We've got integrators who build inspection and survey packages, and they want a bare aircraft to put their own cameras on. It's a folding industrial quadcopter that works in rain beside bridges, masts and roofs. It has to hold its heading in gusts and give sharp pictures. It's a premium product and we'd sell about 200 a year, so reliability matters more than the last bit of cost.

Payload is 2.2 kg on a camera mount under the belly, plus a second mount ahead of the nose for a camera of up to 0.5 kg, with 2.2 kg the limit for both together. Both use the quick-release socket the customers already have: 42 mm square base, four M3 screws on a 33 mm square, 26 mm tall, fed with 15 V, video and CAN. A belly camera hanging 140 mm below its socket must clear the ground. Without payload I want 7.8 kg with the battery in, and 40 minutes of hover on about 760 W. Customers charge 44.4 V packs, so stay with that. I need 200 N of static lift at no more than 5,000 rpm, IP56, and -10 to 45 °C. It should survive a 3 g landing at full load. Folded, with cameras off, it goes in a case 550 x 550 x 360 mm inside. Folding, leg setting and battery changes are done in the field without tools.

We're a machining and assembly shop and build these by hand in small lots. We can't cut carbon sheet here. Any mould has to stay simple to pay back at this volume.

## Design

**What the lift and the battery have to do**

I expect 8.7 kg without payload, so 10.9 kg at take-off. That is 107 N, or 26.7 N a rotor, against 50 N a rotor at full throttle. The hover target needs 760 W x 40 min = 507 Wh. A 12-cell, 12 Ah pack holds 44.4 x 12 = 533 Wh and weighs 3.6 kg, which makes it by far the heaviest item.

**Propeller, motor and heading**

The propeller is 533 mm across. At 457 mm, lift at 5,000 rpm falls with the fourth power of diameter to 27 N, barely a loaded hover. At 610 mm, hover power drops by an eighth, but torque for the same lift rises with diameter.

Loaded hover takes 187 W of ideal power a rotor. At a rotor efficiency of 0.7 that is 267 W, and at about 3,700 rpm it is 0.69 N m. With 0.5 kg on the nose mount and 1.7 kg under the belly, the payload's centre lies 94 mm ahead of the aircraft's, which adds about 1.8 N to each front rotor and takes it to 0.74 N m. The bought 6010 motor gives 0.8 N m lasting, and a 610 mm propeller would ask 0.85. Full lift needs 1.2 to 1.3 N m against a 1.3 peak, so there is next to nothing in hand. I keep 533 mm, direct drive and an 805 mm diagonal, which leaves about 33 mm between the closest discs with the motors' lean.

At 130 rpm/V, 5,000 rpm uses 38.5 V of the 44.4, and full torque loses up to 5 V more in the windings, so full lift needs a well-charged pack.

Each motor leans 3° about its arm. The side force, 50 x sin 3° = 2.6 N at 0.4 m, adds about 1 N m of yaw to a drag torque of 1.2 to 1.3 N m, for almost no lost lift.

**Arms that thrust holds shut**

The arms fold down. Arms that swing level could also fit the case, but then the 50 N x 0.2 m = 10 N m of thrust moment acts across the pin, and any play in it leans the rotor. Here the 4 mm pin lies 8 mm below the arm's axis, so thrust presses the butt faces together above it. The lever from pin to the top of the face is 22 mm, so the pin takes about 460 N, or 18 MPa in double shear.

A threaded sleeve, M30 x 1.5, pulls the joint tight by hand. It unscrews in eight turns and then slides on, 27 mm in all, to free the hinge. Squeezed rubber washers beside the tongue keep a folded arm from flopping. Fork and tongue are turned and milled from 7075.

The arm tubes are bought carbon, 25 x 23 mm. At the outer root clamp the moment is 50 N x 0.28 m = 14 N m, which gives 32 MPa.

**A centre frame without carbon sheet**

Two laser-cut plates stand 30 mm apart, 2 mm of 6061 below and 1.5 mm of 7075 above. They hold each arm in two milled clamps 47 mm apart. The clamps see about 300 and 350 N at full thrust. Lightly loaded sheets, such as the battery box's sides, floor and top, are routed phenolic laminate. This is where weight is lost against carbon.

**Keeping water out and heat moving**

The shell is two ASA mouldings with 2 mm walls, drafted for a straight pull. Windows and side holes are machined afterwards, so the moulds need no slides. A 1.5 mm sponge gasket closes to 1 mm at the seam, rubber collars seal the arms, and the vents carry a water-repellent mesh.

Bare plugs outside the shell would let jets in, so each has a seal that needs no mould. A soft rubber ring on the battery's plug stands 0.4 mm proud, and the contacts' grip presses it on the pack. Each camera's plug passes its plate in a washer cut from rubber sheet, 0.2 mm tight all round, and a bead of sealant closes the joint between plate and socket. Silicone tube of 8 mm bore covers each supply coupling's joint, stretched by about 15% round its girth of 29 mm. The solder ends are potted, and all these plugs still come off by hand.

Each speed controller sits in a sealed nylon pod under its motor. The finned aluminium motor base is the pod's lid and the controller's heat sink, and vanes in the rotor cap draw air through the open windings above. Putting the controllers in the shell would collect their heat in a room that breathes only through filtered vents.

**Legs, and room for the belly camera**

The belly socket's face is 66 mm above the floor with the legs in. Fixed legs tall enough for the camera would make the folded aircraft about 384 mm high, over the case's 360. So each leg telescopes by 100 mm at 17° from upright, which adds 96 mm of height.

Two sliding 18 mm tubes run in two 7075 clamps on two fixed tubes. A lever nut closes the upper clamp. Twenty newtons on the lever give 0.45 N m and about 560 N of screw force, and with two faces at a friction of 0.2 that holds about 225 N. A 3 g landing puts 160 N on each leg, 153 N of it along the tubes.

**Cameras and sensors on rubber**

Each camera plate floats on four hollow dampers of 4 N/mm. With 0.6 kg moving it sits near 26 Hz, about half the rotor's 54 Hz in hover. The full 2.2 kg hangs close to the belly mount's front dampers, which give by about 2.4 mm. A loose safety screw through each damper catches the plate if the rubber tears. Flight controller, inertial unit and receiver share a bent tray on four softer balls, at about 19 Hz.

**Wiring**

The pack feeds a power board in the keel through an XT90 plug and 10 AWG leads. Each arm has its own XT30 plug, two 16 AWG wires and a signal lead inside the tubes. The leads pass above the hinge pin and lie with slack in the inner tube for the fold. Flight controller, radio and the two camera sockets each have their own fused converter, so a short in one leaves the others running.

**Making and servicing 200 a year**

Moulds go to the shells, pod housings, lenses, blades and rubber caps and collars, where shape or sealing needs them. Most other pieces are milled, turned or flat-cut, with no hard tooling.

Motors and pods are built on the bench, then the arms, then legs, rails and battery box as one undercarriage. The arms are clamped between the plates, the belly shell and undercarriage follow, and the arms' leads are plugged in from above. Propellers, battery and lid come last. A pod is changed without soldering, because its plugs pass through the folded arm.

**Check against the brief**

- Payload 2.2 kg: lift is 1.9 times take-off weight by calculation; to be tested. With 0.5 kg on the nose, the front motors' 0.74 N m is within a tenth of their lasting 0.8, so their heat must be measured at 45 °C.
- 200 N at 5,000 rpm: to be tested, with almost no torque to spare and only on a well-charged pack. If it falls short, the motor must give more torque and rpm/V.
- Mass 7.8 kg: missed, at an estimated 8.7 kg. The pack must shrink from 3.6 to 2.7 kg at the same 533 Wh, or 197 Wh/kg; it will cost more, and must be tested at full lift and -10 °C, and the finished aircraft weighed.
- Hover on 760 W: missed. Ideal power of 133 W a rotor, over 0.7 for the rotor and 0.88 for the drive, plus some 25 W of electronics, makes about 890 W. At 7.8 kg, 113 W a rotor makes 760 W, but only if the rotor's 0.7 holds; to be measured.
- 40 minutes: missed, 533 Wh / 890 W = 36 minutes at most. With full payload it is about 26. At 760 W, 533 Wh lasts 42 minutes, but only drained flat, and 40 takes 95% of it. Unless its maker allows that, the lighter pack must hold more than 533 Wh; 40 must still be shown in a hover test.
- 44.4 V supply: met, 12 cells of 3.7 V.
- Case: met, about 480 mm across and 310 mm high with blades swung in, against 550 and 360.
- Belly camera, 140 mm: met with legs out, about 160 mm once the dampers sag.
- Camera sockets: met, both 42 mm square and 26 mm tall, with screws on a 33 mm square, 15 V, video and CAN.
- 3 g landing: leg lock 225 N against 153 N by calculation; to be tested, since it rests on friction and stretches the belly mount's front dampers by about 7 mm. The test must include landings on one leg first. If the lock slips, it needs a longer lever; if the dampers pull out, stiffer ones.
- IP56: to be tested for shell, pods, the motors' open windings and the pack's case, and for the seals at the battery's plug and the cameras' plugs and supply couplings, which are outside.
- -10 to 45 °C: to be tested. The radio may reach about 76 °C on a hot day, which its maker must allow, or it needs a larger heat sink.
- Heading in gusts and sharp pictures: to be tested.
- No tools in the field: met, with sleeves, levers and thumb screws.
- Simple moulds: met for the shells; the pod housing's mould needs two slides, and its payback over 800 pods a year must be worked out. If it doesn't pay, the lens window must be machined instead.
- Cost: not costed.

The weak spots stay open. Metal and phenolic sheet cost weight and flight time. The battery box is open, so the pack's case and plug meet the rain. The blade neck, at an estimated 33 MPa, needs a fatigue test. A thrown blade can badly hurt someone, so soaked blades must pass it at 45 °C before any fly; if they crack, the neck must be thicker, in a new mould. The battery plug is the only hard isolation, so the motors' cut-off by radio must be proven before anyone reaches under the rotors for it.

The lighter pack isn't in the model below yet. The blade test holds up its release. So does the pack, unless you'd accept 8.7 kg, 890 W and 36 minutes?

design.py (build123d, millimetres) builds the pieces and their assembly, and ends with product, the parts list, where each made piece names the folder of its shop programs. Its other words: bodies: what moves as one, the first standing still; joins: how the copies of a body hold; joints: a tree, each at 0 in the pose drawn; stops: copies that meet at the end of a range; couples: gears, screws, belts and cables; cables: drawn only; order: each copy with the way it comes from, and how far; show: about six seconds of the product at work; carries: the load of its use; yearly: how many are made in a year; spec: the ratings, loads, sizes and flows of such a product; drives: what moves each axis; tools: tool points with their payload; balances: it walks, flies, swims or balances; tolerances: datums, sizes and fits that matter, by piece. Part 1 of 4:

FILE: design.py
"""Folding industrial quadcopter, 805 mm wheelbase. The nose points to -y, the aircraft's left side to +x."""

import math
from functools import cache

from build123d import *


# ---------------------------------------------------------------- layout
WHEELBASE = 805
ARM_Z = 273
ARM_ANGLES = (-45, 45, 135, 225)  # front left, rear left, rear right, front right
ARM_NAMES = ("front left", "rear left", "rear right", "front right")
SPINS = (-1, 1, -1, 1)  # 1 turns anticlockwise from above
CANT = 3  # each motor leans about its arm, to add to its yaw torque
BLADE_ANGLES = (66, 122, 49, 141)
CLEAR = {2.5: 2.9, 3: 3.4, 4: 4.5}  # clearance holes
PITCH = {2.5: 0.45, 3: 0.5, 4: 0.7}
CLINCH_HOLE = 4.2
SLIT = 2
EDGE = 0.4  # lead-in chamfers

# ---------------------------------------------------------------- shell
SHELL_X, SHELL_Y, SHELL_CORNER = 120, 126, 138  # from the centre to sides, ends and corner faces, at the seam
SHELL_WALL, SHELL_DRAFT = 2, 1
SHELL_PLAN_R, SHELL_EDGE_R = 9, 5
UPPER_LEAN, LOWER_LEAN = 11, 5  # sides and ends lean in from the seam
ROOF = ((55, 29), (66, 35), (130, 22))  # half width and height over the seam: the band's edge, the ridge, the eave
ROOF_ARCH, ROOF_BLEND = 640, 9
BELLY = ((54, -50), (67, -54), (124, -19))  # the keel's edge, the chin, the skirt
KEEL_X, BAY_Y, BAY_Z = 64, 71, -21  # the bays that the legs stand in
RIM_W, LIP_W = 3, 1.1  # the wall thickens at the seam, where a gasket lies behind a lip
GASKET_T, GASKET_GAP = 1.5, 1
LID_SCREW = (109.5, 77.5)  # outside the battery box and behind the rails, where a straight driver reaches them
LID_BOSS_D, LID_WELL_D, WELL_BOSS_D, LID_SEAT = 7.4, 6.2, 9, 3
INSERT_D, INSERT_L = 4, 5
VENT_W, VENT_H, VENT_Z, VENT_T, VENT_RIM, VENT_DEPTH = 100, 38, -28, 2, 3.5, 8
VENT_SLOTS, VENT_PITCH, VENT_SLOT_W, VENT_SLOT_H = 6, 15, 10.5, 25
VENT_HOLE_D, VENT_HOLE_PITCH, VENT_HOLES = 2, (3.2, 5.5), (3, 5)  # staggered perforations in each slot
VENT_SCREW, VENT_BOSS_D, VENT_PILOT_D, VENT_PILOT_L = (53, -15), 4.4, 1.8, 5.3
FILTER_T, MESH_T = 5, 0.2
COLLAR_D, COLLAR_H, COLLAR_NECK_D, COLLAR_BACK_D, COLLAR_BACK_T = 45, 5, 30, 34, 1.8
COLLAR_TIGHT = 0.3  # a side, in the shell's hole
BRIDGE_HEAD, BRIDGE_HEAD_R, BRIDGE_PLAY = (14, 88), 3, 0.5  # the top of each leg passes through the shell
LEG_GASKET_W, LEG_GASKET_T = 3.5, 3
LEAD_HOLE_D, LEAD_D = 9, 5.5  # battery leads, 10 AWG
SIDE_HOLE_D, SIDE_HOLE = 14, (-22, -35)  # gimbal and antenna leads: y, and z from the seam
GIMBAL_WAYS, ANTENNA_WAY = ((-1, -2.5), (-1, 2.5)), (3.6, 0)  # where the leads lie in these holes
WIRE_D, SIGNAL_D, PHASE_D, GIMBAL_LEAD_D, PAIR_D, COAX_D = 2.8, 2.5, 3.5, 4, 2, 1.8  # 16 AWG, three cores, 14 AWG, sleeved cores, 22 AWG pair, RG178

# ---------------------------------------------------------------- centre frame
PLATE_T, UPPER_PLATE_T, FRAME_GAP = 2, 1.5, 30
PLATE_X, PLATE_REACH, STRIP_W = 113, 125, 42  # the clinch nuts stand 5 from the strips' edges
UPPER_PLATE_X, UPPER_PLATE_Y, UPPER_PLATE_SIDE = 86, 50, 60  # it ends short of the receiver; with the lower plate it bears each arm's moment as a couple of 530 N
CLAMP_AT, CLAMP_W, CLAMP_T, CLAMP_BOLTS = (72, 119), 40, 8, 32
ROOT_PIN_D, ROOT_PIN_L, ROOT_PIN_Z = 3, 6, 11  # through the inner clamp and the tube's wall: it clocks the arm and keeps it in
SPACER, SPACER_D = (78, 18), 6
HAND_WINDOW_AT, HAND_WINDOW = 48.5, (43, 52)  # in both plates: with the lid off, a hand reaches every plug of the power board
MOUNT, MOUNT_NECK_D, MOUNT_D, MOUNT_H = (19, 42), 5, 10, 7  # four soft balls carry the tray at about 19 Hz, a third of the rotors' speed
TRAY_W, TRAY_L, TRAY_H, TRAY_T, TRAY_BEND_R = 54, 200, 7, 1, 1
CONTROLLER, IMU, IMU_Y = (39, 58, 17), (34, 26, 20), -72
RECEIVER_D, RECEIVER_H, RECEIVER_Y = 50, 12, 76
RADIO, RADIO_Y, RADIO_SCREW, RADIO_TAP = (48, 62, 21), 80, (18, 25), 5
CONTROLLER_SOCKETS, RADIO_SOCKETS = (-18, 0, 18), (5, 14, 23)  # along each of their sides
PORT_W, PORT_DEPTH = 7, 3
BOARD_T = 1.6
POWER_BOARD, POWER_SCREW, POWER_Z = (96, 100), (43, 28), -43
POWER_INLET = (9, -41)  # the two battery leads
CONTROLLER_PORT, RADIO_PORT, GIMBAL_PORTS = (-35, -6), (-35, 5), ((35, -5), (35, 5))  # keyed, latching sockets on the power board
OUTLET_AT, OUTLET, OUTLET_POLES, OUTLET_GRIP = (42, 15), (10.2, 5.2, 7), 5, 12  # XT30 sockets

# ---------------------------------------------------------------- arm
TUBE_D, TUBE_BORE = 25, 23
ROOT_END, STUB_END, BUTT, TUBE_START, TUBE_L = 62, 180, 207.5, 234, 117  # along the arm, from the centre
COLLAR_BORE = TUBE_D - 0.4
KNUCKLE_D, SPIGOT_D, SPIGOT_L, SPIGOT_BORE = 28, 22.8, 25, 20
PIVOT_BACK, PIVOT_DROP, PIN_D, PIN_L, PIN_PLAY, PIN_SEAT_D = 6, 8, 4, 18, 0.04, 5
TONGUE_W, TONGUE_R = 8, 5
BRAKE_T, BRAKE_GAP = 1, 0.8  # a squeezed rubber washer on each side of the tongue brakes the arm with about 1 N m
TONGUE_SHORT = 0.5  # its nose clears the slot's floor, on which its flank stops when the arm is folded
FORK_BORE, TONGUE_BORE, TONGUE_BORE_UP, TONGUE_WEB = 14, 12, 3.5, 4  # the leads' way, which their plugs pass when the arm is folded
THREAD_D, THREAD_PITCH, THREAD_FROM, THREAD_TO = 30, 1.5, 184, 195  # M30 x 1.5
BUNG_T, BUNG_TIGHT, BUNG_SLIT = 3, 0.4, 0.3  # a slit rubber bung at each end of the arm closes it and grips the leads
WIRE_WAY, SIGNAL_WAY = (2.4, 0.5), (0, 4.6)  # where the leads lie in the arm
POD_WIRE_WAY, POD_SIGNAL_WAY = (5.5, -5.5), (6, 1)  # and where they enter the pod
ORING_AT, ORING_CORD, ORING_GROOVE_D, ORING_GROOVE_W = 219, 1.5, 25.6, 2
SLEEVE_FROM, GRIP_TO, SLEEVE_TO, SLEEVE_THREAD_TO, SLEEVE_RELIEF = 183, 202, 238, 196, 3
GRIP_D, SLEEVE_D, SLEEVE_BORE, SLEEVE_LIP_D = 36.5, 32.5, 28.1, 25.5
FLUTES, FLUTE_D, FLUTE_DEPTH = 8, 6, 1.2
SLEEVE_TRAVEL = 27

# ---------------------------------------------------------------- pod: z from the arm's axis, +x outward
POD_D, POD_BORE, POD_BOTTOM, POD_TOP, DRAFT = 71, 66.6, -15, 8.5, 0.7
SOCKET_D, SOCKET_END, SOCKET_FLOOR = 28, -88, TUBE_START + TUBE_L + BUNG_T - WHEELBASE / 2
NECK = ((-46, *3 * [SOCKET_D / 2]), (-37, 14.6, 8.2, 14.2), (-28, 16, 8, 14.5))  # x, half width, above, below
NECK_WAY = ((SOCKET_FLOOR, 11.5, 11.5, 11.5), (-38, 11.2, 5.2, 11.2), (-26, 10.8, 4.8, 10.8))
LUGS, LUG_Z, LUG_W, LUG_TIP = (-62, -77), -18.5, 10, -23
POD_SLIT_TO = -54  # short of the bung
SET_BOSS_D, SET_SCREW_L, DOG_D, DOG_L = 7, 3, 2, 1  # the screw's dog enters the tube and keeps the motor's lean
POST_R, POST_D, COVER_T = 29.5, 7.4, 1
COVER_D, COVER_REBATE_D = 70, 65.4  # the cover is drawn tight on the posts, and squeezes a gasket in the rim's rebate
BREATHER_D, BREATHER_HOLE_D, BREATHER_T = 10, 3, 0.2  # a membrane evens out the sealed pod's pressure
LENS_W, LENS_H, LENS_Z, LENS_T, LENS_LAP = 45, 13, 0, 2, 1.5
RING_D, RING_TOP, RING_BORE, RING_FLOOR, BASE_BOTTOM = 72, 19, 69, 9.8, 5.5
PILOT_PLAY, POD_RING_D, POD_GROOVE_D = 0.2, 64, 64.3  # an O-ring on the base's pilot seals the pod
FINS, FIN_SLOT, FIN_TOP, FIN_ROOT_R = 36, 4, 15, 33.5
TOWER_D, TOWER_FOOT_D, TOWER_BORE, TOWER_TOP = 22, 24, 13.5, 33
PAD_D, PAD_RECESS, PAD_T = 52, 0.8, 1
BEARING_BORE, BEARING_D, BEARING_W, BEARING_RING_D = 8, 16, 5, 10.6  # 688
LOWER_BEARING_Z, WAVE_H, SHIM_T = 10, 0.9, 0.5
# The lower bearing is pressed into its seat. The shaft slides through both with retaining compound, and the upper one is bonded under its preload
JOURNAL_PLAY, SEAT_FIT, BOND_GAP = 0.02, 0.01, 0.03
CIRCLIP_GROOVE_D, CIRCLIP_T, CIRCLIP_SLOT = 7.6, 0.8, 0.9  # DIN 471
STATOR_D, STATOR_H, STATOR_Z, TEETH, POLES, END_TURNS = 60, 10, 22.5, 24, 28, 2.2
AIR_GAP = 0.5
BELL_D, BELL_BOTTOM, BELL_SEAM, BELL_TOP, YOKE_BORE = 68, 19.5, 37.5, 44, 65.6
CAP_SPIGOT, CAP_SKIN, CAP_EDGE, CAP_GROOVE, CAP_GROOVES = 2, 1.5, 1.2, (0.6, 0.3), (39.3, 41.1)
VANES, VANE_T, VANE_FROM, VANE_TO = 8, 1.6, 14, 31.3
INLET_D, INLET_R, INLET_PITCH, INLETS_A_SIDE = 4, 20.5, 22.5, 6  # in two arcs beside the hub, so that every pocket draws air
SHAFT_END, SHAFT_HEAD_D, SHAFT_HEAD_H, SHAFT_TIGHT = 7.7, 11, 2, 0.03
ESC_D, ESC_NOTCH_D, ESC_SCREW_R, ESC_SCREW_ANGLES = 64, 9, 28.5, (70, 180, 290)
PHASE_HOLES = ((18, -12), (18, 0), (18, 12))
ESC_INLET = (-27.6, 6.6)  # the two supply wires
ESC_SIGNAL = (-10, 22)
ESC_TAP, ESC_LOBE_W = 4.5, 5  # its screws' holes are blind
PHASE_WAY_D, RELIEF_D, RELIEF_Z = 5, 5, BASE_BOTTOM + 2.3
PAD_WAYS, PAD_WAY_R, PAD_WAY_W = ((-30, 60), (85, 35), (150, 15), (195, 15), (240, 35)), 27.2, 8  # start and sweep: they clear the board's live copper, and leave a wall to the O-ring's groove

# ---------------------------------------------------------------- propeller, 533 x 178
BLADE_PIVOT, PIVOT_D = 19, 7
HUB_W, HUB_DISC_D, HUB_T, HUB_POST_D, HUB_PLATE_T = 18, 30, 4, 10, 3
HUB_SCREW_R, HUB_SCREW_ANGLES = 11, (72, 108, 252, 288)  # a key passes the hub plate
ROOT_T, ROOT_TAB, ROOT_TAB_W = 6, 24, 8  # the neck bears about 21 MPa in hover with payload, and 33 at full thrust
PIVOT_WASHER_D, WASHER_T, RUBBER_T, RUBBER_GAP = 16, 0.5, 2, 1.6
HUB_GAP = 2 * WASHER_T + ROOT_T + RUBBER_GAP
# radius; leading edge y, z; trailing edge y, z; thickness
BLADE = ((24, 7.5, 0, -7.5, 0, 5.6), (31, 10.5, -0.1, -11.5, -0.6, 5.6), (38, 13, 0.4, -17, -2.6, 5.4), (46, 15.5, 1.3, -25, -5.7, 5),
         (55, 17.5, 2.2, -32, -10.3, 4.7), (66, 18, 2.2, -33.5, -13.3, 4.3), (82, 17.5, 1.8, -31, -12.6, 4), (105, 16, 1.2, -27, -10.2, 3.6),
         (135, 14.5, 0.6, -22.5, -7.3, 3.1), (170, 12.5, 0, -18.5, -5.3, 2.7), (205, 11, -0.5, -15, -4.1, 2.3), (238, 9.5, -1, -12, -3.6, 1.9),
         (252, 9, -1.15, -11, -3.45, 1.75), (266.4, 8.5, -1.3, -10, -3.3, 1.6))
CAMBER, TRAILING_T, TIP_RAKE = 0.065, 0.9, 11  # with this camber a rotor lifts about 50 N at 5000 rpm, for 1.2 N m
BLADE_FOLD = (-83.5, 100)  # back until it meets the bell, forward until it meets a hub screw: one at each end, the two lie together

# ---------------------------------------------------------------- leg: z up the struts from the skid's axis, +x outward
SKID_X, SKID_Z, SPLAY = 176, 14, 17
SKID_D, SKID_BORE, SKID_L = 16, 14, 420
CAP_D, CAP_L, CAP_DEPTH, CAP_BAND = 28, 26, 21, (5, 16)
STRUT_D, STRUT_BORE, FIXED_Y, SLIDING_Y, RING_R = 18, 16, 54, 30, 11
CROSS_H, LOWER_CROSS, LOCK_CROSS, STROKE = 10, 35, 76, 100
CROSS_BAR_W, EAR_W, EAR_AT, EAR_END = 16, 12, 13.8, 17
LOCK_SLIT, GUIDE_PLAY = 4, 0.06
TIE_AT = LOCK_CROSS + CROSS_H + STROKE
FIXED_TOP, BRIDGE_BOTTOM, BRIDGE_BAR, BRIDGE_W, BRIDGE_SCREWS = 243, 225, 238, 14, (-38, -13, 13, 38)
ANTENNA_PIVOT, ANTENNA_Y, ANTENNA_LUG_T, ANTENNA_LUG_L, ANTENNA_SPLAY = (24, 233), -27, 5, 29.5, 36
ANTENNA = (17, 6, 97)
TEE_D, TEE_TOP, TEE_FLOOR, TEE_BAND_W, TEE_BAND_D, TEE_SCREW, TEE_EAR_H, TEE_SLIT = 22, 30, 16, 10, 19.5, 12, 8, 1.2
LEVER_D, LEVER_W, LEVER_L, LEVER_T, LEVER_HOLE_D = 10, 11, 24, 3.5, 2.5
LEVER_BOSS_D, LEVER_BOSS_H, LEVER_WASHER = 8, 2.2, (4.3, 9, 0.8)  # ISO 7089
TUBE_CLAMP_H, TUBE_CLAMP_BOSS, CLIP_AT = 12, 14.5, 180

# ---------------------------------------------------------------- rails, battery box and gimbal mounts
RAIL_Z, RAIL_D, RAIL_BORE, RAIL_L, EYE_T = 115, 10, 8, 260, 3
RAIL_Y = FIXED_Y + TUBE_CLAMP_BOSS + EYE_T / 2
RAIL_AT = (RAIL_Z - SKID_Z) / math.cos(math.radians(SPLAY))
EYE_X = SKID_X - RAIL_AT * math.sin(math.radians(SPLAY))
RAIL_SPIGOT_L, RAIL_COLLAR_L = 15, 3
SADDLE_X, SADDLE_T, SADDLE_L, SADDLE_BOLTS, SADDLE_BOTTOM = 62, 11, 28, 19, 103
BOX_X, BOX_Y, BOX_Z, BOX_H, SHEET_T, PANEL_T = 85, 100, 124, 74, 2, 1.5
BOX_TOP = BOX_Z + SHEET_T + BOX_H
POST_LEG, POST_T, POST_CHAMFER, POST_GROOVE, POST_LIP, POST_SCREW, DOOR_SCREW = 19, 4.8, 3.5, 4, 1.6, 4.8, 11
DOOR_JAMB, JAMB_CHAMFER = POST_LEG - POST_GROOVE, 1.5  # the door posts end short of their groove
FINGER_NOTCH = (56, 26)  # in floor and top: a hand pinches the pack's last 20 mm
BATTERY, BATTERY_R = (130, 184, 66), 4
TOP_PAD, END_PAD, END_PAD_X = (12, 140, 3), (26, 56, 8), 51  # the top pad stands 1 clear, the door squeezes the end pads
RUNNER_X, RUNNER_W, RUNNER_H, RUNNER_L, RUNNER_RAMP = 50, 8, 4, 194, 17  # the pack slides on two runners
FENCE_PLAY, FENCE_T, FENCE_H, FENCE_L, FENCE_FLARE = 0.5, 1.6, 29, 184, (5, 17)  # between two fences with flared ends
FOOT_T, FOOT_L, FOOT_TO, FENCE_RIBS, GUIDE_SCREW = 2.5, 104, 79, 4, (74.5, 35)
PLUG, PLUG_DEPTH, PLUG_POLES = (26, 21, 10), 8, 11  # XT90
BEAM_T, KNEE_Y, NOSE_Y, NOSE_L, NOSE_T, RISER_W = 8, -158, -215, 21, 6, 10.5
RISER_SLOT, RISER_SLOTS = (26, 5.2), (27, 61)  # their middles, up the riser from the knee
BEAM_SCREW_Y, STAY_Y, STAY_T, STAY_W, SEAT_SCREWS_Y = -91, -144, 3, 7, (-209.5, -199)
DAMPER_D, DAMPER_NECK_D, DAMPER_BODY, DAMPER_FLANGE_T, DAMPER_WALL = 13, 7, 7, 2, 1
DAMPER_CAP_H, DAMPER_CAP_EDGE, CAP_PLUG_D, CAP_PLUG_L = 3.5, 0.6, 5.4, 4  # the cap plugs the ball's upper neck; its screw hangs free below
SAFETY_SCREW_L, SAFETY_WASHER_D, SAFETY_WASHER_T = 30, 9, 0.8  # its captive washer catches the plate if a damper tears out
FRONT_DAMPERS, BELLY_DAMPERS = ((47, -208), (47, -108)), ((43, -75), (62, 18))
FRONT_SOCKET_Y, BELLY_SOCKET_Y = -197, -64
GIMBAL_D, GIMBAL_H, GIMBAL_BASE, GIMBAL_BASE_T, GIMBAL_SCREWS = 36, 19, 42, 7, 33
GIMBAL_PLUG, GIMBAL_PLUG_DEPTH, GIMBAL_LEAD_Z = (9, 8, 18), 3, 14.6  # the video lead's angled plug
GIMBAL_PLUG_BACK = 7  # its port lies behind the socket's axis, so that the belly mount floats clear of the front rail
COUPLING_L = 18  # an XT30 plug and socket in each gimbal's supply lead
COUPLING_SLEEVE_T, COUPLING_SLEEVE_L = 1, 14  # silicone tube, stretched over the joint
PORT_HOLE_D, PORT_SEAL_T = 14, 3  # the gimbal's plug passes its plate in a rubber washer
PLUG_SEAL, PLUG_SEAL_PROUD = (26, 14, 4), 0.4  # a soft ring on the battery's plug, pressed on the pack by the contacts' grip
SEAL_TIGHT = 0.2  # a side
DAMPER_RISE = SHEET_T + DAMPER_BODY
FRONT_PLATE_Z = BOX_TOP + DAMPER_RISE
BELLY_PLATE_Z = SADDLE_BOTTOM - SHEET_T - DAMPER_RISE

UP, DOWN = (0, 0, 1), (0, 0, -1)
ON_BASE = (Align.CENTER, Align.CENTER, Align.MIN)
HANGING = (Align.CENTER, Align.CENTER, Align.MAX)


# ================================================================ helpers
def tan(degrees):
    return math.tan(math.radians(degrees))


def polar(r, degrees):
    return r * math.cos(math.radians(degrees)), r * math.sin(math.radians(degrees))


def pair(x, y):
    return [(x, y), (-x, y)]


def four(x, y):
    return [(x, y), (-x, y), (-x, -y), (x, -y)]


def facing(point, way=UP):
    """A place at point whose z runs along way."""
    return Plane(point, z_dir=way).location


def flat(points, z, way=UP):
    return [facing((x, y, z), way) for x, y in points]


def outline(*points):
    """A face in the XY plane; a third number rounds that corner."""
    face = Face(Wire.make_polygon([p[:2] for p in points]))
    for x, y, r in (p for p in points if len(p) > 2):
        face = face.fillet_2d(r, [min(face.vertices(), key=lambda v: math.hypot(v.X - x, v.Y - y))])
    return face if face.normal_at().Z > 0 else -face


def both_sides(*points):
    """The corners of an outline that is symmetric about x = 0."""
    return [*points, *[(-p[0], *p[1:]) for p in reversed(points)]]


def turn_z(*points, mode=Mode.ADD):
    """Revolves (radius, z) about z."""
    revolve(Plane.XZ * outline(*points), Axis.Z, mode=mode)


def turn_x(*points, mode=Mode.ADD):
    """Revolves (x, radius) about x."""
    revolve(outline(*points), Axis.X, mode=mode)


def drill(d, depth, *places):
    """Holes that go in against each place's z."""
    with Locations(*places):
        Cylinder(d / 2, depth, align=HANGING, mode=Mode.SUBTRACT)


def tap_blind(d, depth, *places):
    drill(d, depth, *places)
    drill(d - PITCH[d], depth + 3 * PITCH[d], *places)


def lead_in(d, *places):
    with Locations(*places):
        Cone(d / 2, d / 2 + EDGE, EDGE, align=HANGING, mode=Mode.SUBTRACT)


def lead_ins(d, points, thickness):
    """At both mouths of bores through a piece that lies evenly about z = 0."""
    lead_in(d, *flat(points, thickness / 2), *flat(points, -thickness / 2, DOWN))


def punch(d, points):
    with Locations(*points):
        Circle(d / 2, mode=Mode.SUBTRACT)


def inner_corners(sketch):
    """The sharp corners of a sketch's outline that a cutter would leave round."""
    edges = list(sketch.face().outer_wire().order_edges())
    sense = sum((e @ (k / 4)).cross(e @ ((k + 1) / 4)).Z for e in edges for k in range(4))
    corners = [a @ 1 for a, b in zip(edges, edges[1:] + edges[:1]) if (a % 1).cross(b % 0).Z * math.copysign(1, sense) < -0.1]
    return [v for v in sketch.vertices() if any((Vector(v) - corner).length < 0.001 for corner in corners)]


def ring(bore, d, high):
    with BuildPart() as part:
        with BuildSketch():
            Circle(d / 2)
            Circle(bore / 2, mode=Mode.SUBTRACT)
        extrude(amount=high)
    return part.part


# ================================================================ shell: the origin is the centre of the seam
def shell_plan(inset, high=0, lean=SHELL_DRAFT):
    """The outline so far from the seam."""
    x, y = (half - inset - high * tan(lean) for half in (SHELL_X, SHELL_Y))
    corner, r = (SHELL_CORNER - inset - high * tan(SHELL_DRAFT)) * math.sqrt(2), SHELL_PLAN_R - inset
    return outline(*both_sides((corner - y, -y, r), (x, x - corner, r), (x, corner - x, r), (corner - y, y, r)))


def drafted(d, length, *places, mode=Mode.ADD, wider=True):
    """Round posts or cores that start at diameter d and run against each place's z."""
    with Locations(*places):
        Cone(d / 2 + (length if wider else -length) * tan(DRAFT), d / 2, length, align=HANGING, mode=mode)


@cache
def upper_body(inset):
    """The lid's skin: a sunk band between two ridges, arched from nose to tail."""
    high, past = ROOF[1][1] + 5, 1 if inset else 0
    (band_x, band_z), (ridge_x, ridge_z), (eave_x, eave_z) = ROOF
    with BuildPart() as body:
        loft([Pos(0, 0, z) * shell_plan(inset, z, UPPER_LEAN) for z in (-past, high)], ruled=True)
        section = outline(*both_sides((band_x, band_z - inset, ROOF_BLEND + inset), (ridge_x, ridge_z - inset, ROOF_BLEND - inset), (eave_x, eave_z - inset), (eave_x, -high)))
        arch = Axis((0, 0, ridge_z - ROOF_ARCH), (1, 0, 0))
        revolve((Plane.XZ * section).rotate(arch, -20), arch, 40, mode=Mode.INTERSECT)
        walls = [f for f in body.faces() if abs(f.normal_at().Z) < 0.5]
        rim = [e for f in walls for e in f.edges() if e.bounding_box().min.Z > 5]
        fillet(rim, SHELL_EDGE_R - inset)
    return body.part


@cache
def lower_body(inset):
    """The belly's skin: a keel with a chin at each corner, and a bay for each leg."""
    deep, past = BELLY[1][1] - 5, 1 if inset else 0
    (keel_x, keel_z), (chin_x, chin_z), (skirt_x, skirt_z) = BELLY
    with BuildPart() as body:
        loft([Pos(0, 0, z) * shell_plan(inset, -z, LOWER_LEAN) for z in (deep, past)], ruled=True)
        section = outline(*both_sides((keel_x, keel_z + inset, 6 + inset), (chin_x, chin_z + 1.2 * inset, 5 - inset), (skirt_x, skirt_z + 1.2 * inset), (skirt_x, 5)))
        extrude(Plane.XZ * section, SHELL_Y + 5, both=True, mode=Mode.INTERSECT)
        for side in (0, 180):
            bay = outline(*[(x + SHELL_X, y, 4 + inset) for x, y in four(SHELL_X - KEEL_X + inset, BAY_Y + inset)])
            extrude(Rot(0, 0, side) * Pos(0, 0, BAY_Z + inset) * bay, -deep, dir=DOWN, taper=-SHELL_DRAFT, mode=Mode.SUBTRACT)
    return body.part


def shell_room(body, way):
    """What the core forms: the skin less its wall, and less the rim."""
    with BuildPart() as room:
        loft([Pos(0, 0, way * high) * shell_plan(RIM_W, high) for high in (-0.5, 60)], ruled=True)
        add(body(SHELL_WALL), mode=Mode.INTERSECT)
    return room.part


COLLAR_SEATS = [facing((*polar(SHELL_CORNER + 1, a), 0), (*polar(1, a), 0)) for a in ARM_ANGLES]


@cache
def make_upper_shell():
    screws = flat(four(*LID_SCREW), 0, DOWN)
    with BuildPart() as bosses:
        drafted(LID_BOSS_D, ROOF[1][1], *screws)
        drafted(CLEAR[3] + 0.3, ROOF[1][1], *screws, wider=False, mode=Mode.SUBTRACT)
        drill(INSERT_D, INSERT_L + 1, *screws)
    with BuildPart() as shell:
        add(upper_body(0))
        add(shell_room(upper_body, 1) - bosses.part, mode=Mode.SUBTRACT)
        drill(COLLAR_NECK_D, 2 * RIM_W, *COLLAR_SEATS)
    return shell.part


VENTS = [Rot(0, 0, a) * Plane((0, -SHELL_Y - VENT_Z * tan(LOWER_LEAN), VENT_Z), (1, 0, 0), (0, -1, -tan(LOWER_LEAN))).location for a in (0, 180)]
VENT_SCREWS = [vent * Pos(x, y, 0) for vent in VENTS for x, y in pair(*VENT_SCREW)]
SIDE_HOLES = [Rot(0, 0, a) * Plane((KEEL_X - (BAY_Z - SIDE_HOLE[1]) * tan(SHELL_DRAFT), *SIDE_HOLE), (0, 1, 0), (1, 0, 0)).location for a in (0, 180)]
VENT_WINDOW = (VENT_W - 2 * VENT_RIM, VENT_H - 2 * VENT_RIM)
KEEL_Z = BELLY[0][1]


def lid_wells():
    with BuildPart() as wells:
        drafted(LID_WELL_D, -BELLY[1][1], *flat(four(*LID_SCREW), -LID_SEAT))
    return wells.part


def vent_window():
    """Seen along y."""
    with BuildSketch(Plane.XZ) as window:
        with Locations((0, VENT_Z)):
            RectangleRounded(VENT_WINDOW[0] + 0.6, VENT_WINDOW[1] + 0.6, 2.2)
    return window.sketch


def bridge_head(more=0):
    with BuildSketch() as head:
        RectangleRounded(*(v + 2 * more for v in BRIDGE_HEAD), BRIDGE_HEAD_R + more)
    return head.sketch


def vent_boss():
    """Its foot runs down to the floor, so that the core draws off it."""
    r, foot = VENT_BOSS_D / 2, VENT_Z + VENT_SCREW[1] - KEEL_Z
    with BuildPart() as boss:
        with BuildSketch():
            Circle(r)
            add(outline(*both_sides((r + foot * tan(DRAFT), -foot), (r, 0))))
        extrude(amount=-VENT_DEPTH + 1)
    return boss.part


@cache
def lower_moulding():
    plate = -FRAME_GAP / 2 - PLATE_T
    with BuildPart() as bosses:
        drafted(WELL_BOSS_D, -BELLY[1][1], *flat(four(*LID_SCREW), 0))
        with BuildSketch(Plane.XY.offset(BAY_Z + SHELL_WALL)):
            with Locations(*four(LID_SCREW[0], BAY_Y + SHELL_WALL + 1)):
                Rectangle(WELL_BOSS_D - 1, 2 * SHELL_WALL)  # joins each well to the bay's wall
        extrude(amount=BELLY[1][1] - BAY_Z, taper=-DRAFT)
        drafted(LID_BOSS_D, plate - BAY_Z, *flat(four(*SPACER), plate))
        drafted(LID_BOSS_D, POWER_Z - KEEL_Z, *flat(four(*POWER_SCREW), POWER_Z))
        with Locations(*VENT_SCREWS):
            add(vent_boss())
    with BuildPart() as room:
        add(shell_room(lower_body, -1))
        add(bosses.part, mode=Mode.SUBTRACT)
        extrude(shell_plan(LIP_W) - shell_plan(RIM_W + 0.3), GASKET_GAP, dir=DOWN)
    with BuildPart() as shell:
        add(lower_body(0))
        add([room.part, lid_wells()], mode=Mode.SUBTRACT)
        drill(COLLAR_NECK_D, 2 * RIM_W, *COLLAR_SEATS)
        drill(CLEAR[3], LID_SEAT, *flat(four(*LID_SCREW), 0))
        drill(CLEAR[3], plate - BAY_Z, *flat(four(*SPACER), plate))
        drill(INSERT_D, INSERT_L + 0.8, *flat(four(*POWER_SCREW), POWER_Z))
        with BuildSketch(Plane.XY.offset(BAY_Z)):
            with Locations(*pair(BRIDGE_X, 0)):
                add(bridge_head(BRIDGE_PLAY))
        extrude(amount=SHELL_WALL, mode=Mode.SUBTRACT)
    return shell.part


@cache
def make_lower_shell():
    with BuildPart() as shell:
        add(lower_moulding())
        for side in (-1, 1):
            extrude(Pos(0, side * SHELL_Y) * vent_window(), VENT_DEPTH, dir=(0, -side, 0), mode=Mode.SUBTRACT)
        drill(LEAD_HOLE_D, 2 * SHELL_WALL, *flat(pair(*POWER_INLET), KEEL_Z, DOWN))
        drill(SIDE_HOLE_D, 2 * SHELL_WALL, *[hole * Pos(0, 0, 1) for hole in SIDE_HOLES])
        drill(VENT_PILOT_D, VENT_PILOT_L, *VENT_SCREWS)
    return shell.part


def gasket(direction):
    """One length of the seam's gasket, of silicone sponge, from collar to collar"""
    with BuildSketch() as band:
        add(shell_plan(LIP_W + 0.1))
        add(shell_plan(RIM_W), mode=Mode.SUBTRACT)
        with PolarLocations(SHELL_CORNER, 4, ARM_ANGLES[0]):
            Rectangle(4 * RIM_W, COLLAR_NECK_D, mode=Mode.SUBTRACT)
    with BuildPart() as strip:
        extrude(band.faces().sort_by(direction)[-1], GASKET_T, dir=UP)
    return strip.part


def make_end_gasket():
    return gasket(Axis.Y)


def make_side_gasket():
    return gasket(Axis.X)


def make_leg_gasket():
    with BuildPart() as seal:  # sponge, squeezed by a third between the shell and the lower plate
        extrude(bridge_head(BRIDGE_PLAY + LEG_GASKET_W) - bridge_head(BRIDGE_PLAY), LEG_GASKET_T)
    return seal.part


@cache
def make_vent_panel():
    """Its back is bedded in sealant on the shell at z = 0; the frame behind holds the filter and carries the mesh."""
    with BuildPart() as panel:
        with BuildSketch():
            RectangleRounded(VENT_W, VENT_H, 3)
            with Locations(*pair(VENT_SCREW[0] - 2, VENT_SCREW[1])):
                SlotOverall(10, 6)
        extrude(amount=VENT_T)
        with BuildSketch():
            RectangleRounded(*VENT_WINDOW, 2)
        extrude(amount=-VENT_DEPTH)
        with BuildSketch(Plane.XY.offset(-1)):
            RectangleRounded(*(v - 3 for v in VENT_WINDOW), 1)
        extrude(amount=-VENT_DEPTH, mode=Mode.SUBTRACT)
        with BuildSketch(Plane.XY.offset(VENT_T)):
            with GridLocations(VENT_PITCH, 0, VENT_SLOTS, 1):
                RectangleRounded(VENT_SLOT_W, VENT_SLOT_H, 1)
        extrude(amount=-1.6, mode=Mode.SUBTRACT)
        with BuildSketch():
            with GridLocations(VENT_PITCH, 0, VENT_SLOTS, 1):
                for less in (0, 1):
                    with GridLocations(*VENT_HOLE_PITCH, *(count - less for count in VENT_HOLES)):
                        Circle(VENT_HOLE_D / 2)
        extrude(amount=VENT_T, both=True, mode=Mode.SUBTRACT)
        drill(2.5, VENT_T, *flat(pair(*VENT_SCREW), VENT_T))
    return panel.part


def make_vent_filter():
    with BuildPart() as pad:  # open-cell foam
        with BuildSketch():
            RectangleRounded(*(v - 2.6 for v in VENT_WINDOW), 1)
        extrude(amount=FILTER_T)
    return pad.part


def make_arm_collar():
    """Its flange lies on the shell at z = 0, and its bore grips the tube."""
    bore, neck, back = COLLAR_BORE / 2, COLLAR_NECK_D / 2 + COLLAR_TIGHT, -RIM_W - COLLAR_BACK_T
    with BuildPart() as collar:
        turn_z((bore, back), (COLLAR_BACK_D / 2, back), (COLLAR_BACK_D / 2, -RIM_W - 0.3), (neck, -RIM_W - 0.3), (neck, 0), (COLLAR_D / 2, 0),
               (COLLAR_D / 2, 2.5, 2), (neck, COLLAR_H, 8), (bore, COLLAR_H))
    return collar.part


# ================================================================ centre frame
CLAMP_HOLES = [tuple((Rot(0, 0, a) * Pos(r, side * CLAMP_BOLTS / 2)).position)[:2] for a in ARM_ANGLES for r in CLAMP_AT for side in (-1, 1)]
BRIDGE_TOP = (ARM_Z - FRAME_GAP / 2 - PLATE_T - SKID_Z) / math.cos(math.radians(SPLAY))
BRIDGE_X = SKID_X - BRIDGE_TOP * math.sin(math.radians(SPLAY))
BRIDGE_HOLES = [p for y in BRIDGE_SCREWS for p in pair(BRIDGE_X, y)]
RADIO_HOLES = [(x, RADIO_Y + y) for x, y in four(*RADIO_SCREW)]
ROOT_PIN_HOLE = ROOT_PIN_D - 0.02


def arm_strips():
    for a in ARM_ANGLES[:2]:
        RectangleRounded(2 * PLATE_REACH, STRIP_W, 4, rotation=a)


def plate_windows():
    with Locations(*pair(HAND_WINDOW_AT, 0)):
        RectangleRounded(*HAND_WINDOW, 8, mode=Mode.SUBTRACT)
    with PolarLocations(sum(CLAMP_AT) / 2, 4, ARM_ANGLES[0]):
        RectangleRounded(30, 20, 6, mode=Mode.SUBTRACT)


def make_lower_plate():
    """The radio is screwed under its rear tongue on heat paste, so that plate and leg bridges are its heat sink."""
    with BuildPart() as plate:
        with BuildSketch() as shape:
            RectangleRounded(2 * PLATE_X, 2 * (FIXED_Y + RING_R), 4)
            with Locations((0, RADIO_Y)):
                RectangleRounded(RADIO[0] + 4, RADIO[1], 4)
            arm_strips()
            fillet(inner_corners(shape), 3)
            plate_windows()
            with Locations((0, -44)):
                RectangleRounded(22, 24, 6, mode=Mode.SUBTRACT)
            punch(30, [(0, 0)])
            punch(CLINCH_HOLE, CLAMP_HOLES)
            punch(MOUNT_NECK_D, four(*MOUNT))
            punch(CLEAR[3], four(*SPACER) + RADIO_HOLES)
            punch(CLEAR[4], BRIDGE_HOLES)
        extrude(amount=PLATE_T)
    return plate.part


def make_upper_plate():
    with BuildPart() as plate:
        with BuildSketch() as shape:
            add(outline(*both_sides((TRAY_W / 2, -UPPER_PLATE_Y), (UPPER_PLATE_X, -UPPER_PLATE_SIDE), (UPPER_PLATE_X, UPPER_PLATE_SIDE), (TRAY_W / 2, UPPER_PLATE_Y))))
            arm_strips()
            fillet(inner_corners(shape), 15)
            plate_windows()
            RectangleRounded(28, 42, 8, mode=Mode.SUBTRACT)  # over the flight controller's USB socket
            punch(CLEAR[3], CLAMP_HOLES + four(*SPACER) + [polar(CLAMP_AT[0], a) for a in ARM_ANGLES])
        extrude(amount=UPPER_PLATE_T)
    return plate.part


def make_root_clamp():
    """The tube's axis is z; the plates' bolts draw its slit shut."""
    with BuildPart() as clamp:
        with BuildSketch():
            RectangleRounded(CLAMP_W, FRAME_GAP, 1)
            punch(TUBE_D, [(0, 0)])
            Rectangle(CLAMP_W, SLIT, align=(Align.MIN, Align.CENTER), mode=Mode.SUBTRACT)
        extrude(amount=CLAMP_T / 2, both=True)
        lead_ins(TUBE_D, [(0, 0)], CLAMP_T)
        drill(CLEAR[3], FRAME_GAP, *[facing((x, FRAME_GAP / 2, 0), (0, 1, 0)) for x in (-CLAMP_BOLTS / 2, CLAMP_BOLTS / 2)])
        drill(ROOT_PIN_HOLE, FRAME_GAP / 2, facing((0, FRAME_GAP / 2, 0), (0, 1, 0)))
    return clamp.part


def make_electronics_tray():
    """A channel, whose first bending mode lies far above the blades' passing."""
    half, inside = TRAY_W / 2, TRAY_W / 2 - TRAY_T
    with BuildPart() as tray:
        section = outline(*both_sides((half, 0, TRAY_BEND_R + TRAY_T), (half, TRAY_H), (inside, TRAY_H), (inside, TRAY_T, TRAY_BEND_R)))
        extrude(Plane.XZ * section, TRAY_L / 2, both=True)
        drill(MOUNT_NECK_D, TRAY_T, *flat(four(*MOUNT), TRAY_T))
    return tray.part


OUTLET_PLACES = [Rot(0, 0, a) * Pos(OUTLET_AT[0], side * OUTLET_AT[1]) * Rot(0, 0, -90) for a in (0, 180) for side in (-1, 1)]  # the plus pole is at +x


def make_power_board():
    with BuildPart() as board:
        with BuildSketch():
            RectangleRounded(*POWER_BOARD, 3)
            punch(3.2, four(*POWER_SCREW))
            punch(4.4, pair(*POWER_INLET))
            with Locations(*OUTLET_PLACES):
                punch(1.8, pair(OUTLET_POLES / 2, 0))
        extrude(amount=BOARD_T)
    return board.part


# ================================================================ arm hinge: the origin is the middle of the butt faces, +x outward
PIVOT = (-PIVOT_BACK, 0, -PIVOT_DROP)
FORK_SLOT, FORK_DEPTH = TONGUE_W + 2 * BRAKE_GAP, PIVOT_BACK + TONGUE_R


FORK_TAIL, TONGUE_TAIL = STUB_END - BUTT - SPIGOT_L, TUBE_START - BUTT + SPIGOT_L
ORING_GROOVE = [ORING_AT - BUTT + side * ORING_GROOVE_W / 2 for side in (-1, 1)]


def fork_profile():
    """From the tail: spigot, relief, thread and knuckle."""
    stub, start, end = STUB_END - BUTT, THREAD_FROM - BUTT, THREAD_TO - BUTT
    spigot, knuckle, crest = SPIGOT_D / 2, KNUCKLE_D / 2, THREAD_D / 2
    return [(FORK_TAIL, spigot - EDGE), (FORK_TAIL + EDGE, spigot), (stub, spigot), (stub, knuckle), (start, knuckle), (start + 1, crest), (end - 1, crest), (end, knuckle),
            (-EDGE, knuckle), (0, knuckle - EDGE)]


PIN_HOLE = PIN_D - 0.02
FORK_HOLLOW = -FORK_DEPTH - 4.5  # the wide bore ends here


def make_hinge_fork():
    with BuildPart() as fork:
        turn_x(*fork_profile(), (0, FORK_BORE / 2), (FORK_HOLLOW, FORK_BORE / 2), (FORK_HOLLOW, SPIGOT_BORE / 2), (FORK_TAIL, SPIGOT_BORE / 2))
        with BuildSketch(Plane.XZ):
            with Locations((-PIVOT_BACK, -PIVOT_DROP)):
                Rectangle(2 * PIVOT_BACK, 2 * PIVOT_BACK, align=(Align.MIN, Align.MAX))
                Circle(PIVOT_BACK, mode=Mode.SUBTRACT)  # the tongue's face rolls round this lip
        extrude(amount=KNUCKLE_D, both=True, mode=Mode.SUBTRACT)
        with Locations((-FORK_DEPTH, 0, 0)):
            Box(KNUCKLE_D, FORK_SLOT, KNUCKLE_D, align=(Align.MIN, Align.CENTER, Align.MAX), mode=Mode.SUBTRACT)
        mouth = facing((-PIVOT_BACK, KNUCKLE_D / 2, -PIVOT_DROP), (0, 1, 0))
        drill(PIN_HOLE, KNUCKLE_D, mouth)
        drill(PIN_SEAT_D, (KNUCKLE_D - PIN_L) / 2, mouth)
    return fork.part


def tongue_profile():
    """From the tail: spigot, shoulder and knuckle."""
    shoulder, knuckle, spigot = TUBE_START - BUTT, KNUCKLE_D / 2, SPIGOT_D / 2
    return [(TONGUE_TAIL, spigot - EDGE), (TONGUE_TAIL - EDGE, spigot), (shoulder, spigot), (shoulder, knuckle - EDGE), (shoulder - EDGE, knuckle)]


def make_hinge_tongue():
    (near, far), knuckle, root = ORING_GROOVE, KNUCKLE_D / 2, ORING_GROOVE_D / 2
    with BuildPart() as tongue:
        turn_x(*tongue_profile(), (far, knuckle), (far, root), (near, root), (near, knuckle), (0, knuckle), (0, 0), (TONGUE_TAIL, 0))
        with BuildSketch(Plane.XZ):
            with Locations((0, -PIVOT_DROP)):
                SlotCenterToCenter(2 * (PIVOT_BACK - TONGUE_SHORT), 2 * TONGUE_R)
        extrude(amount=TONGUE_W / 2, both=True)
        drill(SPIGOT_BORE, TONGUE_TAIL - TONGUE_WEB, facing((TONGUE_TAIL, 0, 0), (1, 0, 0)))
        drill(TONGUE_BORE, TONGUE_WEB + 1, facing((0, 0, TONGUE_BORE_UP), (-1, 0, 0)))
        drill(PIN_D + PIN_PLAY, KNUCKLE_D, facing((-PIVOT_BACK, knuckle, -PIVOT_DROP), (0, 1, 0)))
    return tongue.part


def slit_bung(bore, wire, signal):
    """Each lead is pressed in sideways through its slit, which the bore squeezes shut."""
    leads = [(WIRE_D, p) for p in pair(*wire)] + [(SIGNAL_D, signal)]
    with BuildPart() as bung:
        with BuildSketch():
            Circle(bore / 2 + BUNG_TIGHT)
            for d, (x, y) in leads:
                with Locations((x, y)):
                    Circle(d / 2, mode=Mode.SUBTRACT)
                    Rectangle(bore, BUNG_SLIT, math.degrees(math.atan2(y, x)), (Align.MIN, Align.CENTER), Mode.SUBTRACT)
        extrude(amount=BUNG_T)
    return bung.part


def make_cable_clamp():
    return slit_bung(TUBE_BORE, WIRE_WAY, SIGNAL_WAY)


def make_pod_bung():
    return slit_bung(TUBE_D, POD_WIRE_WAY, POD_SIGNAL_WAY)


FLUTE_R = GRIP_D / 2 - FLUTE_DEPTH + FLUTE_D / 2


def sleeve_profiles():
    """Outside and inside, both from the threaded end."""
    start, grip, end, lip, relief = (v - BUTT for v in (SLEEVE_FROM, GRIP_TO, SLEEVE_TO, TUBE_START, SLEEVE_THREAD_TO + SLEEVE_RELIEF))
    outside = [(start, GRIP_D / 2 - 2), (start + 2, GRIP_D / 2), (grip - 2, GRIP_D / 2), (grip, SLEEVE_D / 2), (end - 1, SLEEVE_D / 2), (end, SLEEVE_D / 2 - 1)]
    inside = [(start, THREAD_D / 2), (relief, THREAD_D / 2), (relief + 1, SLEEVE_BORE / 2), (lip, SLEEVE_BORE / 2), (lip, SLEEVE_LIP_D / 2), (end, SLEEVE_LIP_D / 2)]
    return outside, inside


def make_lock_sleeve():
    outside, inside = sleeve_profiles()
    with BuildPart() as sleeve:
        turn_x(*outside, *reversed(inside))
        with BuildSketch(Plane.YZ.offset(SLEEVE_FROM - BUTT)):
            with PolarLocations(FLUTE_R, FLUTES):
                Circle(FLUTE_D / 2)
        extrude(amount=GRIP_TO - SLEEVE_FROM, mode=Mode.SUBTRACT)
    return sleeve.part


# ================================================================ pod: the origin is where the motor's axis meets the arm's
POSTS = [polar(POST_R, a) for a in ARM_ANGLES]
ESC_SCREWS = [polar(ESC_SCREW_R, a) for a in ESC_SCREW_ANGLES]
SET_SCREW = Pos(LUGS[0], 0, TUBE_D / 2 + SET_SCREW_L)
ESC_INLETS = [(ESC_INLET[0], side * ESC_INLET[1]) for side in (1, -1)]

def neck_section(x, half, above, below):
    with BuildSketch() as section:
        with BuildLine():
            for high, start in ((above, 0), (below, 180)):
                EllipticalCenterArc((0, 0), half, high, start_angle=start, arc_size=180)
        make_face()
    return Plane.YZ.offset(x) * section.sketch.face()


def lens_outline(less):
    with BuildSketch() as shape:
        SlotOverall(LENS_W - 2 * less, LENS_H - 2 * less)
    return Plane.YZ * Pos(0, LENS_Z) * shape.sketch.face()


@cache
def pod_skin():
    """Drum, neck, socket and lugs, drafted both ways from z = 0."""
    r, slope = POD_D / 2, tan(DRAFT)
    with BuildPart() as skin:
        turn_z((0, POD_BOTTOM), (r + slope * POD_BOTTOM, POD_BOTTOM), (r, 0), (r - slope * POD_TOP, POD_TOP), (0, POD_TOP))
        loft([neck_section(*row) for row in ((SOCKET_END, *NECK[0][1:]), *NECK)], ruled=True)
        for x in LUGS:
            rows = ((LUG_TIP, 7), (-TUBE_D / 2 + 1, 13))
            loft([Pos(x, 0, z) * outline(*four(long / 2, LUG_W / 2 + slope * (z - LUG_Z))) for z, long in rows], ruled=True)
        with Locations((LUGS[0], 0, TUBE_D / 2)):
            Cone(SET_BOSS_D / 2 + 0.5, SET_BOSS_D / 2, SET_SCREW_L, align=ON_BASE)
        add(Pos(0, 0, POD_BOTTOM) * ring(COVER_REBATE_D, POD_D, GASKET_GAP), mode=Mode.SUBTRACT)
    return skin.part


@cache
def pod_room():
    """The controller's room between the four screw posts, drafted for a core from below."""
    r, slope, deep = POD_BORE / 2, tan(DRAFT), BASE_BOTTOM - POD_BOTTOM
    with BuildPart() as room:
        turn_z((0, POD_BOTTOM), (r + slope * deep, POD_BOTTOM), (r, BASE_BOTTOM), (0, BASE_BOTTOM))
        with BuildSketch(Plane.XY.offset(BASE_BOTTOM)):
            with PolarLocations(POST_R + POST_D / 2, 4, ARM_ANGLES[0]):
                SlotCenterToCenter(POST_D, POST_D)
        extrude(amount=-deep, taper=DRAFT, mode=Mode.SUBTRACT)
        drafted(CLEAR[3], deep, *flat(POSTS, BASE_BOTTOM))
    return room.part


def pod_register():
    """The seat of the motor base and its O-ring, with a lead-in."""
    r = POD_BORE / 2
    with BuildPart() as seat:
        turn_z((0, BASE_BOTTOM), (r, BASE_BOTTOM), (r, POD_TOP - 1.5 * EDGE), (r + EDGE, POD_TOP), (0, POD_TOP))
    return seat.part


def pod_neck_way():
    return Solid.make_loft([neck_section(*row).outer_wire() for row in NECK_WAY], ruled=True)


def pod_window():
    return Solid.extrude(Pos(POD_D / 2 - 10, 0, 0) * lens_outline(LENS_LAP), (12, 0, 0))


def pod_slit():
    top = 1.5 - TUBE_D / 2
    with BuildPart() as slit:
        with BuildSketch(Plane.XY.offset(top)):
            with Locations((SOCKET_END, 0)):
                SlotOverall(2 * (POD_SLIT_TO - SOCKET_END), SLIT)
        extrude(amount=LUG_TIP - top, taper=-DRAFT)
    return slit.part


@cache
def make_pod_housing():
    with BuildPart() as housing:
        add(pod_skin())
        add([pod_room(), pod_neck_way(), pod_window(), pod_slit()], mode=Mode.SUBTRACT)
        add(pod_register(), mode=Mode.SUBTRACT)
        drill(TUBE_D, SOCKET_FLOOR - SOCKET_END, facing((SOCKET_END, 0, 0), (-1, 0, 0)))
        drill(CLEAR[3], 2 * LUG_W, *[facing((x, LUG_W, LUG_Z), (0, 1, 0)) for x in LUGS])
        drill(INSERT_D, SET_SCREW_L + 1, SET_SCREW)
    return housing.part


def make_pod_cover():
    with BuildPart() as cover:
        with BuildSketch():
            Circle(COVER_D / 2)
            punch(CLEAR[3], POSTS)
            punch(BREATHER_HOLE_D, [(0, 0)])
        extrude(amount=COVER_T)
    return cover.part


def make_cover_gasket():
    return ring(COVER_REBATE_D + 0.2, COVER_D, GASKET_T)  # sponge


LENS_SEAT_R = POD_D / 2 + 0.05


@cache
def make_light_lens():
    with BuildPart() as plug:
        extrude(lens_outline(LENS_LAP + 0.1), POD_D, dir=(1, 0, 0))
        Cylinder(LENS_SEAT_R + 1, POD_D, mode=Mode.INTERSECT)
        Cylinder(LENS_SEAT_R - 1.2, POD_D, mode=Mode.SUBTRACT)
    with BuildPart() as lens:
        extrude(lens_outline(0), POD_D, dir=(1, 0, 0))
        Cylinder(LENS_SEAT_R + LENS_T, POD_D, mode=Mode.INTERSECT)
        fillet(lens.faces().sort_by(Axis.X)[-1].edges(), 1.2)
        Cylinder(LENS_SEAT_R, POD_D, mode=Mode.SUBTRACT)
        add(plug.part)
        with PolarLocations(LENS_SEAT_R - 2.2, 11, -27.5, 55, endpoint=True):
            with Locations((0, 0, LENS_Z)):
                Cylinder(1.4, LENS_H - 2 * LENS_LAP - 5, mode=Mode.SUBTRACT)  # flutes that spread the light
    return lens.part


UPPER_BEARING_Z = TOWER_TOP - BEARING_W
LOWER_SHOULDER, UPPER_SHOULDER = LOWER_BEARING_Z + BEARING_W, UPPER_BEARING_Z - WAVE_H


def base_trough():
    """The air space round the tower, between the lobes for the pod's and the controller's screws."""
    with BuildSketch() as trough:
        Circle(RING_BORE / 2)
        with PolarLocations(POST_R + POST_D / 2, 4, ARM_ANGLES[0]):
            SlotCenterToCenter(POST_D, POST_D - 0.4, mode=Mode.SUBTRACT)
        with Locations(*[Rot(0, 0, a) * Pos(ESC_SCREW_R + POST_D / 2, 0) for a in ESC_SCREW_ANGLES]):
            SlotCenterToCenter(POST_D, ESC_LOBE_W, mode=Mode.SUBTRACT)
        fillet([v for v in trough.vertices() if math.hypot(v.X, v.Y) > RING_BORE / 2 - 0.01], 3.2)
        Circle(TOWER_FOOT_D / 2, mode=Mode.SUBTRACT)
    return trough.sketch


def base_profiles():
    """From the top: tower and rim, and the upper seat. From below: the pilot, and the recess with the lower seat."""
    tower, foot, rim, pilot = TOWER_D / 2, TOWER_FOOT_D / 2, RING_D / 2, (POD_BORE - PILOT_PLAY) / 2
    tight, easy, way, pad = (BEARING_D - SEAT_FIT) / 2, (BEARING_D + BOND_GAP) / 2, TOWER_BORE / 2, BASE_BOTTOM + PAD_RECESS
    return ([(tower - EDGE, TOWER_TOP), (tower, TOWER_TOP - EDGE), (tower, STATOR_Z), (foot, STATOR_Z), (foot, RING_TOP), (rim - 0.7, RING_TOP), (rim, RING_TOP - 2), (rim, POD_TOP)],
            [(easy + EDGE, TOWER_TOP), (easy, TOWER_TOP - EDGE), (easy, UPPER_SHOULDER), (way, UPPER_SHOULDER), (way, LOWER_SHOULDER)],
            [(pilot - EDGE, BASE_BOTTOM), (pilot, BASE_BOTTOM + EDGE), (pilot, POD_TOP)],
            [(PAD_D / 2, BASE_BOTTOM), (PAD_D / 2, pad), (tight + EDGE, pad), (tight, pad + EDGE), (tight, LOWER_SHOULDER)])


POST_TAP, BASE_TAP = 8, 9.5
POD_GROOVE = (POD_TOP - ORING_GROOVE_W, POD_TOP)


@cache
def make_motor_base():
    """The red finned ring: bearing tower, air outlet and the controller's heat sink in one."""
    tower, upper_seat, pilot, lower_seat = base_profiles()
    with BuildPart() as base:
        turn_z(*tower, *reversed(pilot), *lower_seat, *reversed(upper_seat))
        add(Pos(0, 0, POD_GROOVE[0]) * ring(POD_GROOVE_D, RING_D, ORING_GROOVE_W), mode=Mode.SUBTRACT)
        extrude(Pos(0, 0, RING_FLOOR) * base_trough(), RING_TOP - RING_FLOOR, dir=UP, mode=Mode.SUBTRACT)
        with BuildSketch(Plane.XY.offset(POD_TOP)):
            with PolarLocations(FIN_ROOT_R + FIN_SLOT, FINS):
                SlotOverall(2 * FIN_SLOT, FIN_SLOT)
        extrude(amount=FIN_TOP - POD_TOP, mode=Mode.SUBTRACT)
        with BuildSketch(Plane.XY.offset(BASE_BOTTOM)):
            for start, sweep in PAD_WAYS:
                SlotArc(Edge.make_circle(PAD_WAY_R, start_angle=start, end_angle=start + sweep), PAD_WAY_W)
        extrude(amount=PAD_RECESS, mode=Mode.SUBTRACT)
        tap_blind(3, BASE_TAP, *flat(POSTS, BASE_BOTTOM, DOWN))
        tap_blind(2.5, ESC_TAP, *flat(ESC_SCREWS, BASE_BOTTOM, DOWN))
        drill(PHASE_WAY_D, RING_FLOOR - BASE_BOTTOM, *flat(PHASE_HOLES, BASE_BOTTOM, DOWN))
        drill(RELIEF_D, RELIEF_Z - BASE_BOTTOM, *flat(ESC_INLETS, BASE_BOTTOM, DOWN))  # over the soldered wire ends
    return base.part


def make_thermal_pad():
    with BuildPart() as pad:  # gap filler, self-adhesive on one side
        with BuildSketch():
            Circle(PAD_D / 2 - 0.5)
            punch(BEARING_D + 1, [(0, 0)])
            punch(PHASE_D + 0.5, PHASE_HOLES)
        extrude(amount=PAD_T)
    return pad.part


def make_speed_controller():
    with BuildPart() as board:
        with BuildSketch():
            Circle(ESC_D / 2)
            punch(ESC_NOTCH_D, POSTS)
            punch(2.7, ESC_SCREWS)
            punch(2.15, [*ESC_INLETS, *PHASE_HOLES])
        extrude(amount=BOARD_T)
    return board.part


CAP_BOTTOM = BELL_SEAM - CAP_SPIGOT
HUB_SCREWS = [polar(HUB_SCREW_R, a) for a in HUB_SCREW_ANGLES]
INLETS = [polar(INLET_R, side + INLET_PITCH * (k - (INLETS_A_SIDE - 1) / 2)) for side in (90, 270) for k in range(INLETS_A_SIDE)]


def cap_pockets():
    with BuildSketch() as pockets:
        Circle(VANE_TO)
        Circle(VANE_FROM, mode=Mode.SUBTRACT)
        with PolarLocations(VANE_TO, VANES):
            Rectangle(2 * VANE_TO, VANE_T, mode=Mode.SUBTRACT)
        fillet(pockets.vertices(), 2.7)
    return pockets.sketch


def cap_profile():
    """From below: the boss on the bearing, the yoke's spigot, the rim."""
    r, spigot, boss = BELL_D / 2, YOKE_BORE / 2 - 0.03, BEARING_RING_D / 2
    return [(boss, TOWER_TOP), (boss, CAP_BOTTOM), (spigot - EDGE, CAP_BOTTOM), (spigot, CAP_BOTTOM + EDGE), (spigot, BELL_SEAM), (r, BELL_SEAM), (r, BELL_TOP - CAP_EDGE), (r - CAP_EDGE, BELL_TOP)]


@cache
def make_rotor_cap():
    """The bell's lid; the vanes between its pockets are a centrifugal fan."""
    r, bore, (wide, deep) = BELL_D / 2, BEARING_BORE / 2, CAP_GROOVE
    with BuildPart() as cap:
        turn_z((bore, TOWER_TOP), *cap_profile(), (bore + EDGE, BELL_TOP), (bore, BELL_TOP - EDGE))
        for z in CAP_GROOVES:
            turn_z((r - deep, z), (r + 1, z), (r + 1, z + wide), (r - deep, z + wide), mode=Mode.SUBTRACT)
        extrude(Pos(0, 0, CAP_BOTTOM) * cap_pockets(), BELL_TOP - CAP_SKIN - CAP_BOTTOM, dir=UP, mode=Mode.SUBTRACT)
        drill(INLET_D, CAP_SKIN, *flat(INLETS, BELL_TOP))
        drill(3, BELL_TOP - CAP_BOTTOM, *flat(HUB_SCREWS, BELL_TOP))
    return cap.part


def make_rotor_yoke():
    bore, r, high = YOKE_BORE / 2, BELL_D / 2, BELL_SEAM - BELL_BOTTOM
    with BuildPart() as yoke:
        turn_z((bore + EDGE, 0), (r, 0), (r, high), (bore, high), (bore, EDGE))
    return yoke.part


CIRCLIP_Z = LOWER_BEARING_Z - SHIM_T - CIRCLIP_T


def shaft_profile():
    """From the tip: the bearings' seat, the cap's seat, the head."""
    r, tight, head, top = (BEARING_BORE - JOURNAL_PLAY) / 2, (BEARING_BORE + SHAFT_TIGHT) / 2, SHAFT_HEAD_D / 2, BELL_TOP + SHAFT_HEAD_H
    return [(r - 0.3, SHAFT_END), (r, SHAFT_END + 0.3), (r, TOWER_TOP), (tight, TOWER_TOP), (tight, BELL_TOP), (head, BELL_TOP), (head, top - EDGE), (head - EDGE, top)]


def make_motor_shaft():
    root, past = CIRCLIP_GROOVE_D / 2, CIRCLIP_Z + CIRCLIP_SLOT
    with BuildPart() as shaft:
        turn_z((0, SHAFT_END), *shaft_profile(), (0, BELL_TOP + SHAFT_HEAD_H))
        turn_z((root, CIRCLIP_Z), (BEARING_BORE, CIRCLIP_Z), (BEARING_BORE, past), (root, past), mode=Mode.SUBTRACT)
    return shaft.part


# ================================================================ propeller
BLADE_PIVOTS = pair(BLADE_PIVOT, 0)
HUB_RECESS = (SHAFT_HEAD_D + 0.05, SHAFT_HEAD_H + 0.3)  # centres the hub on the shaft's head
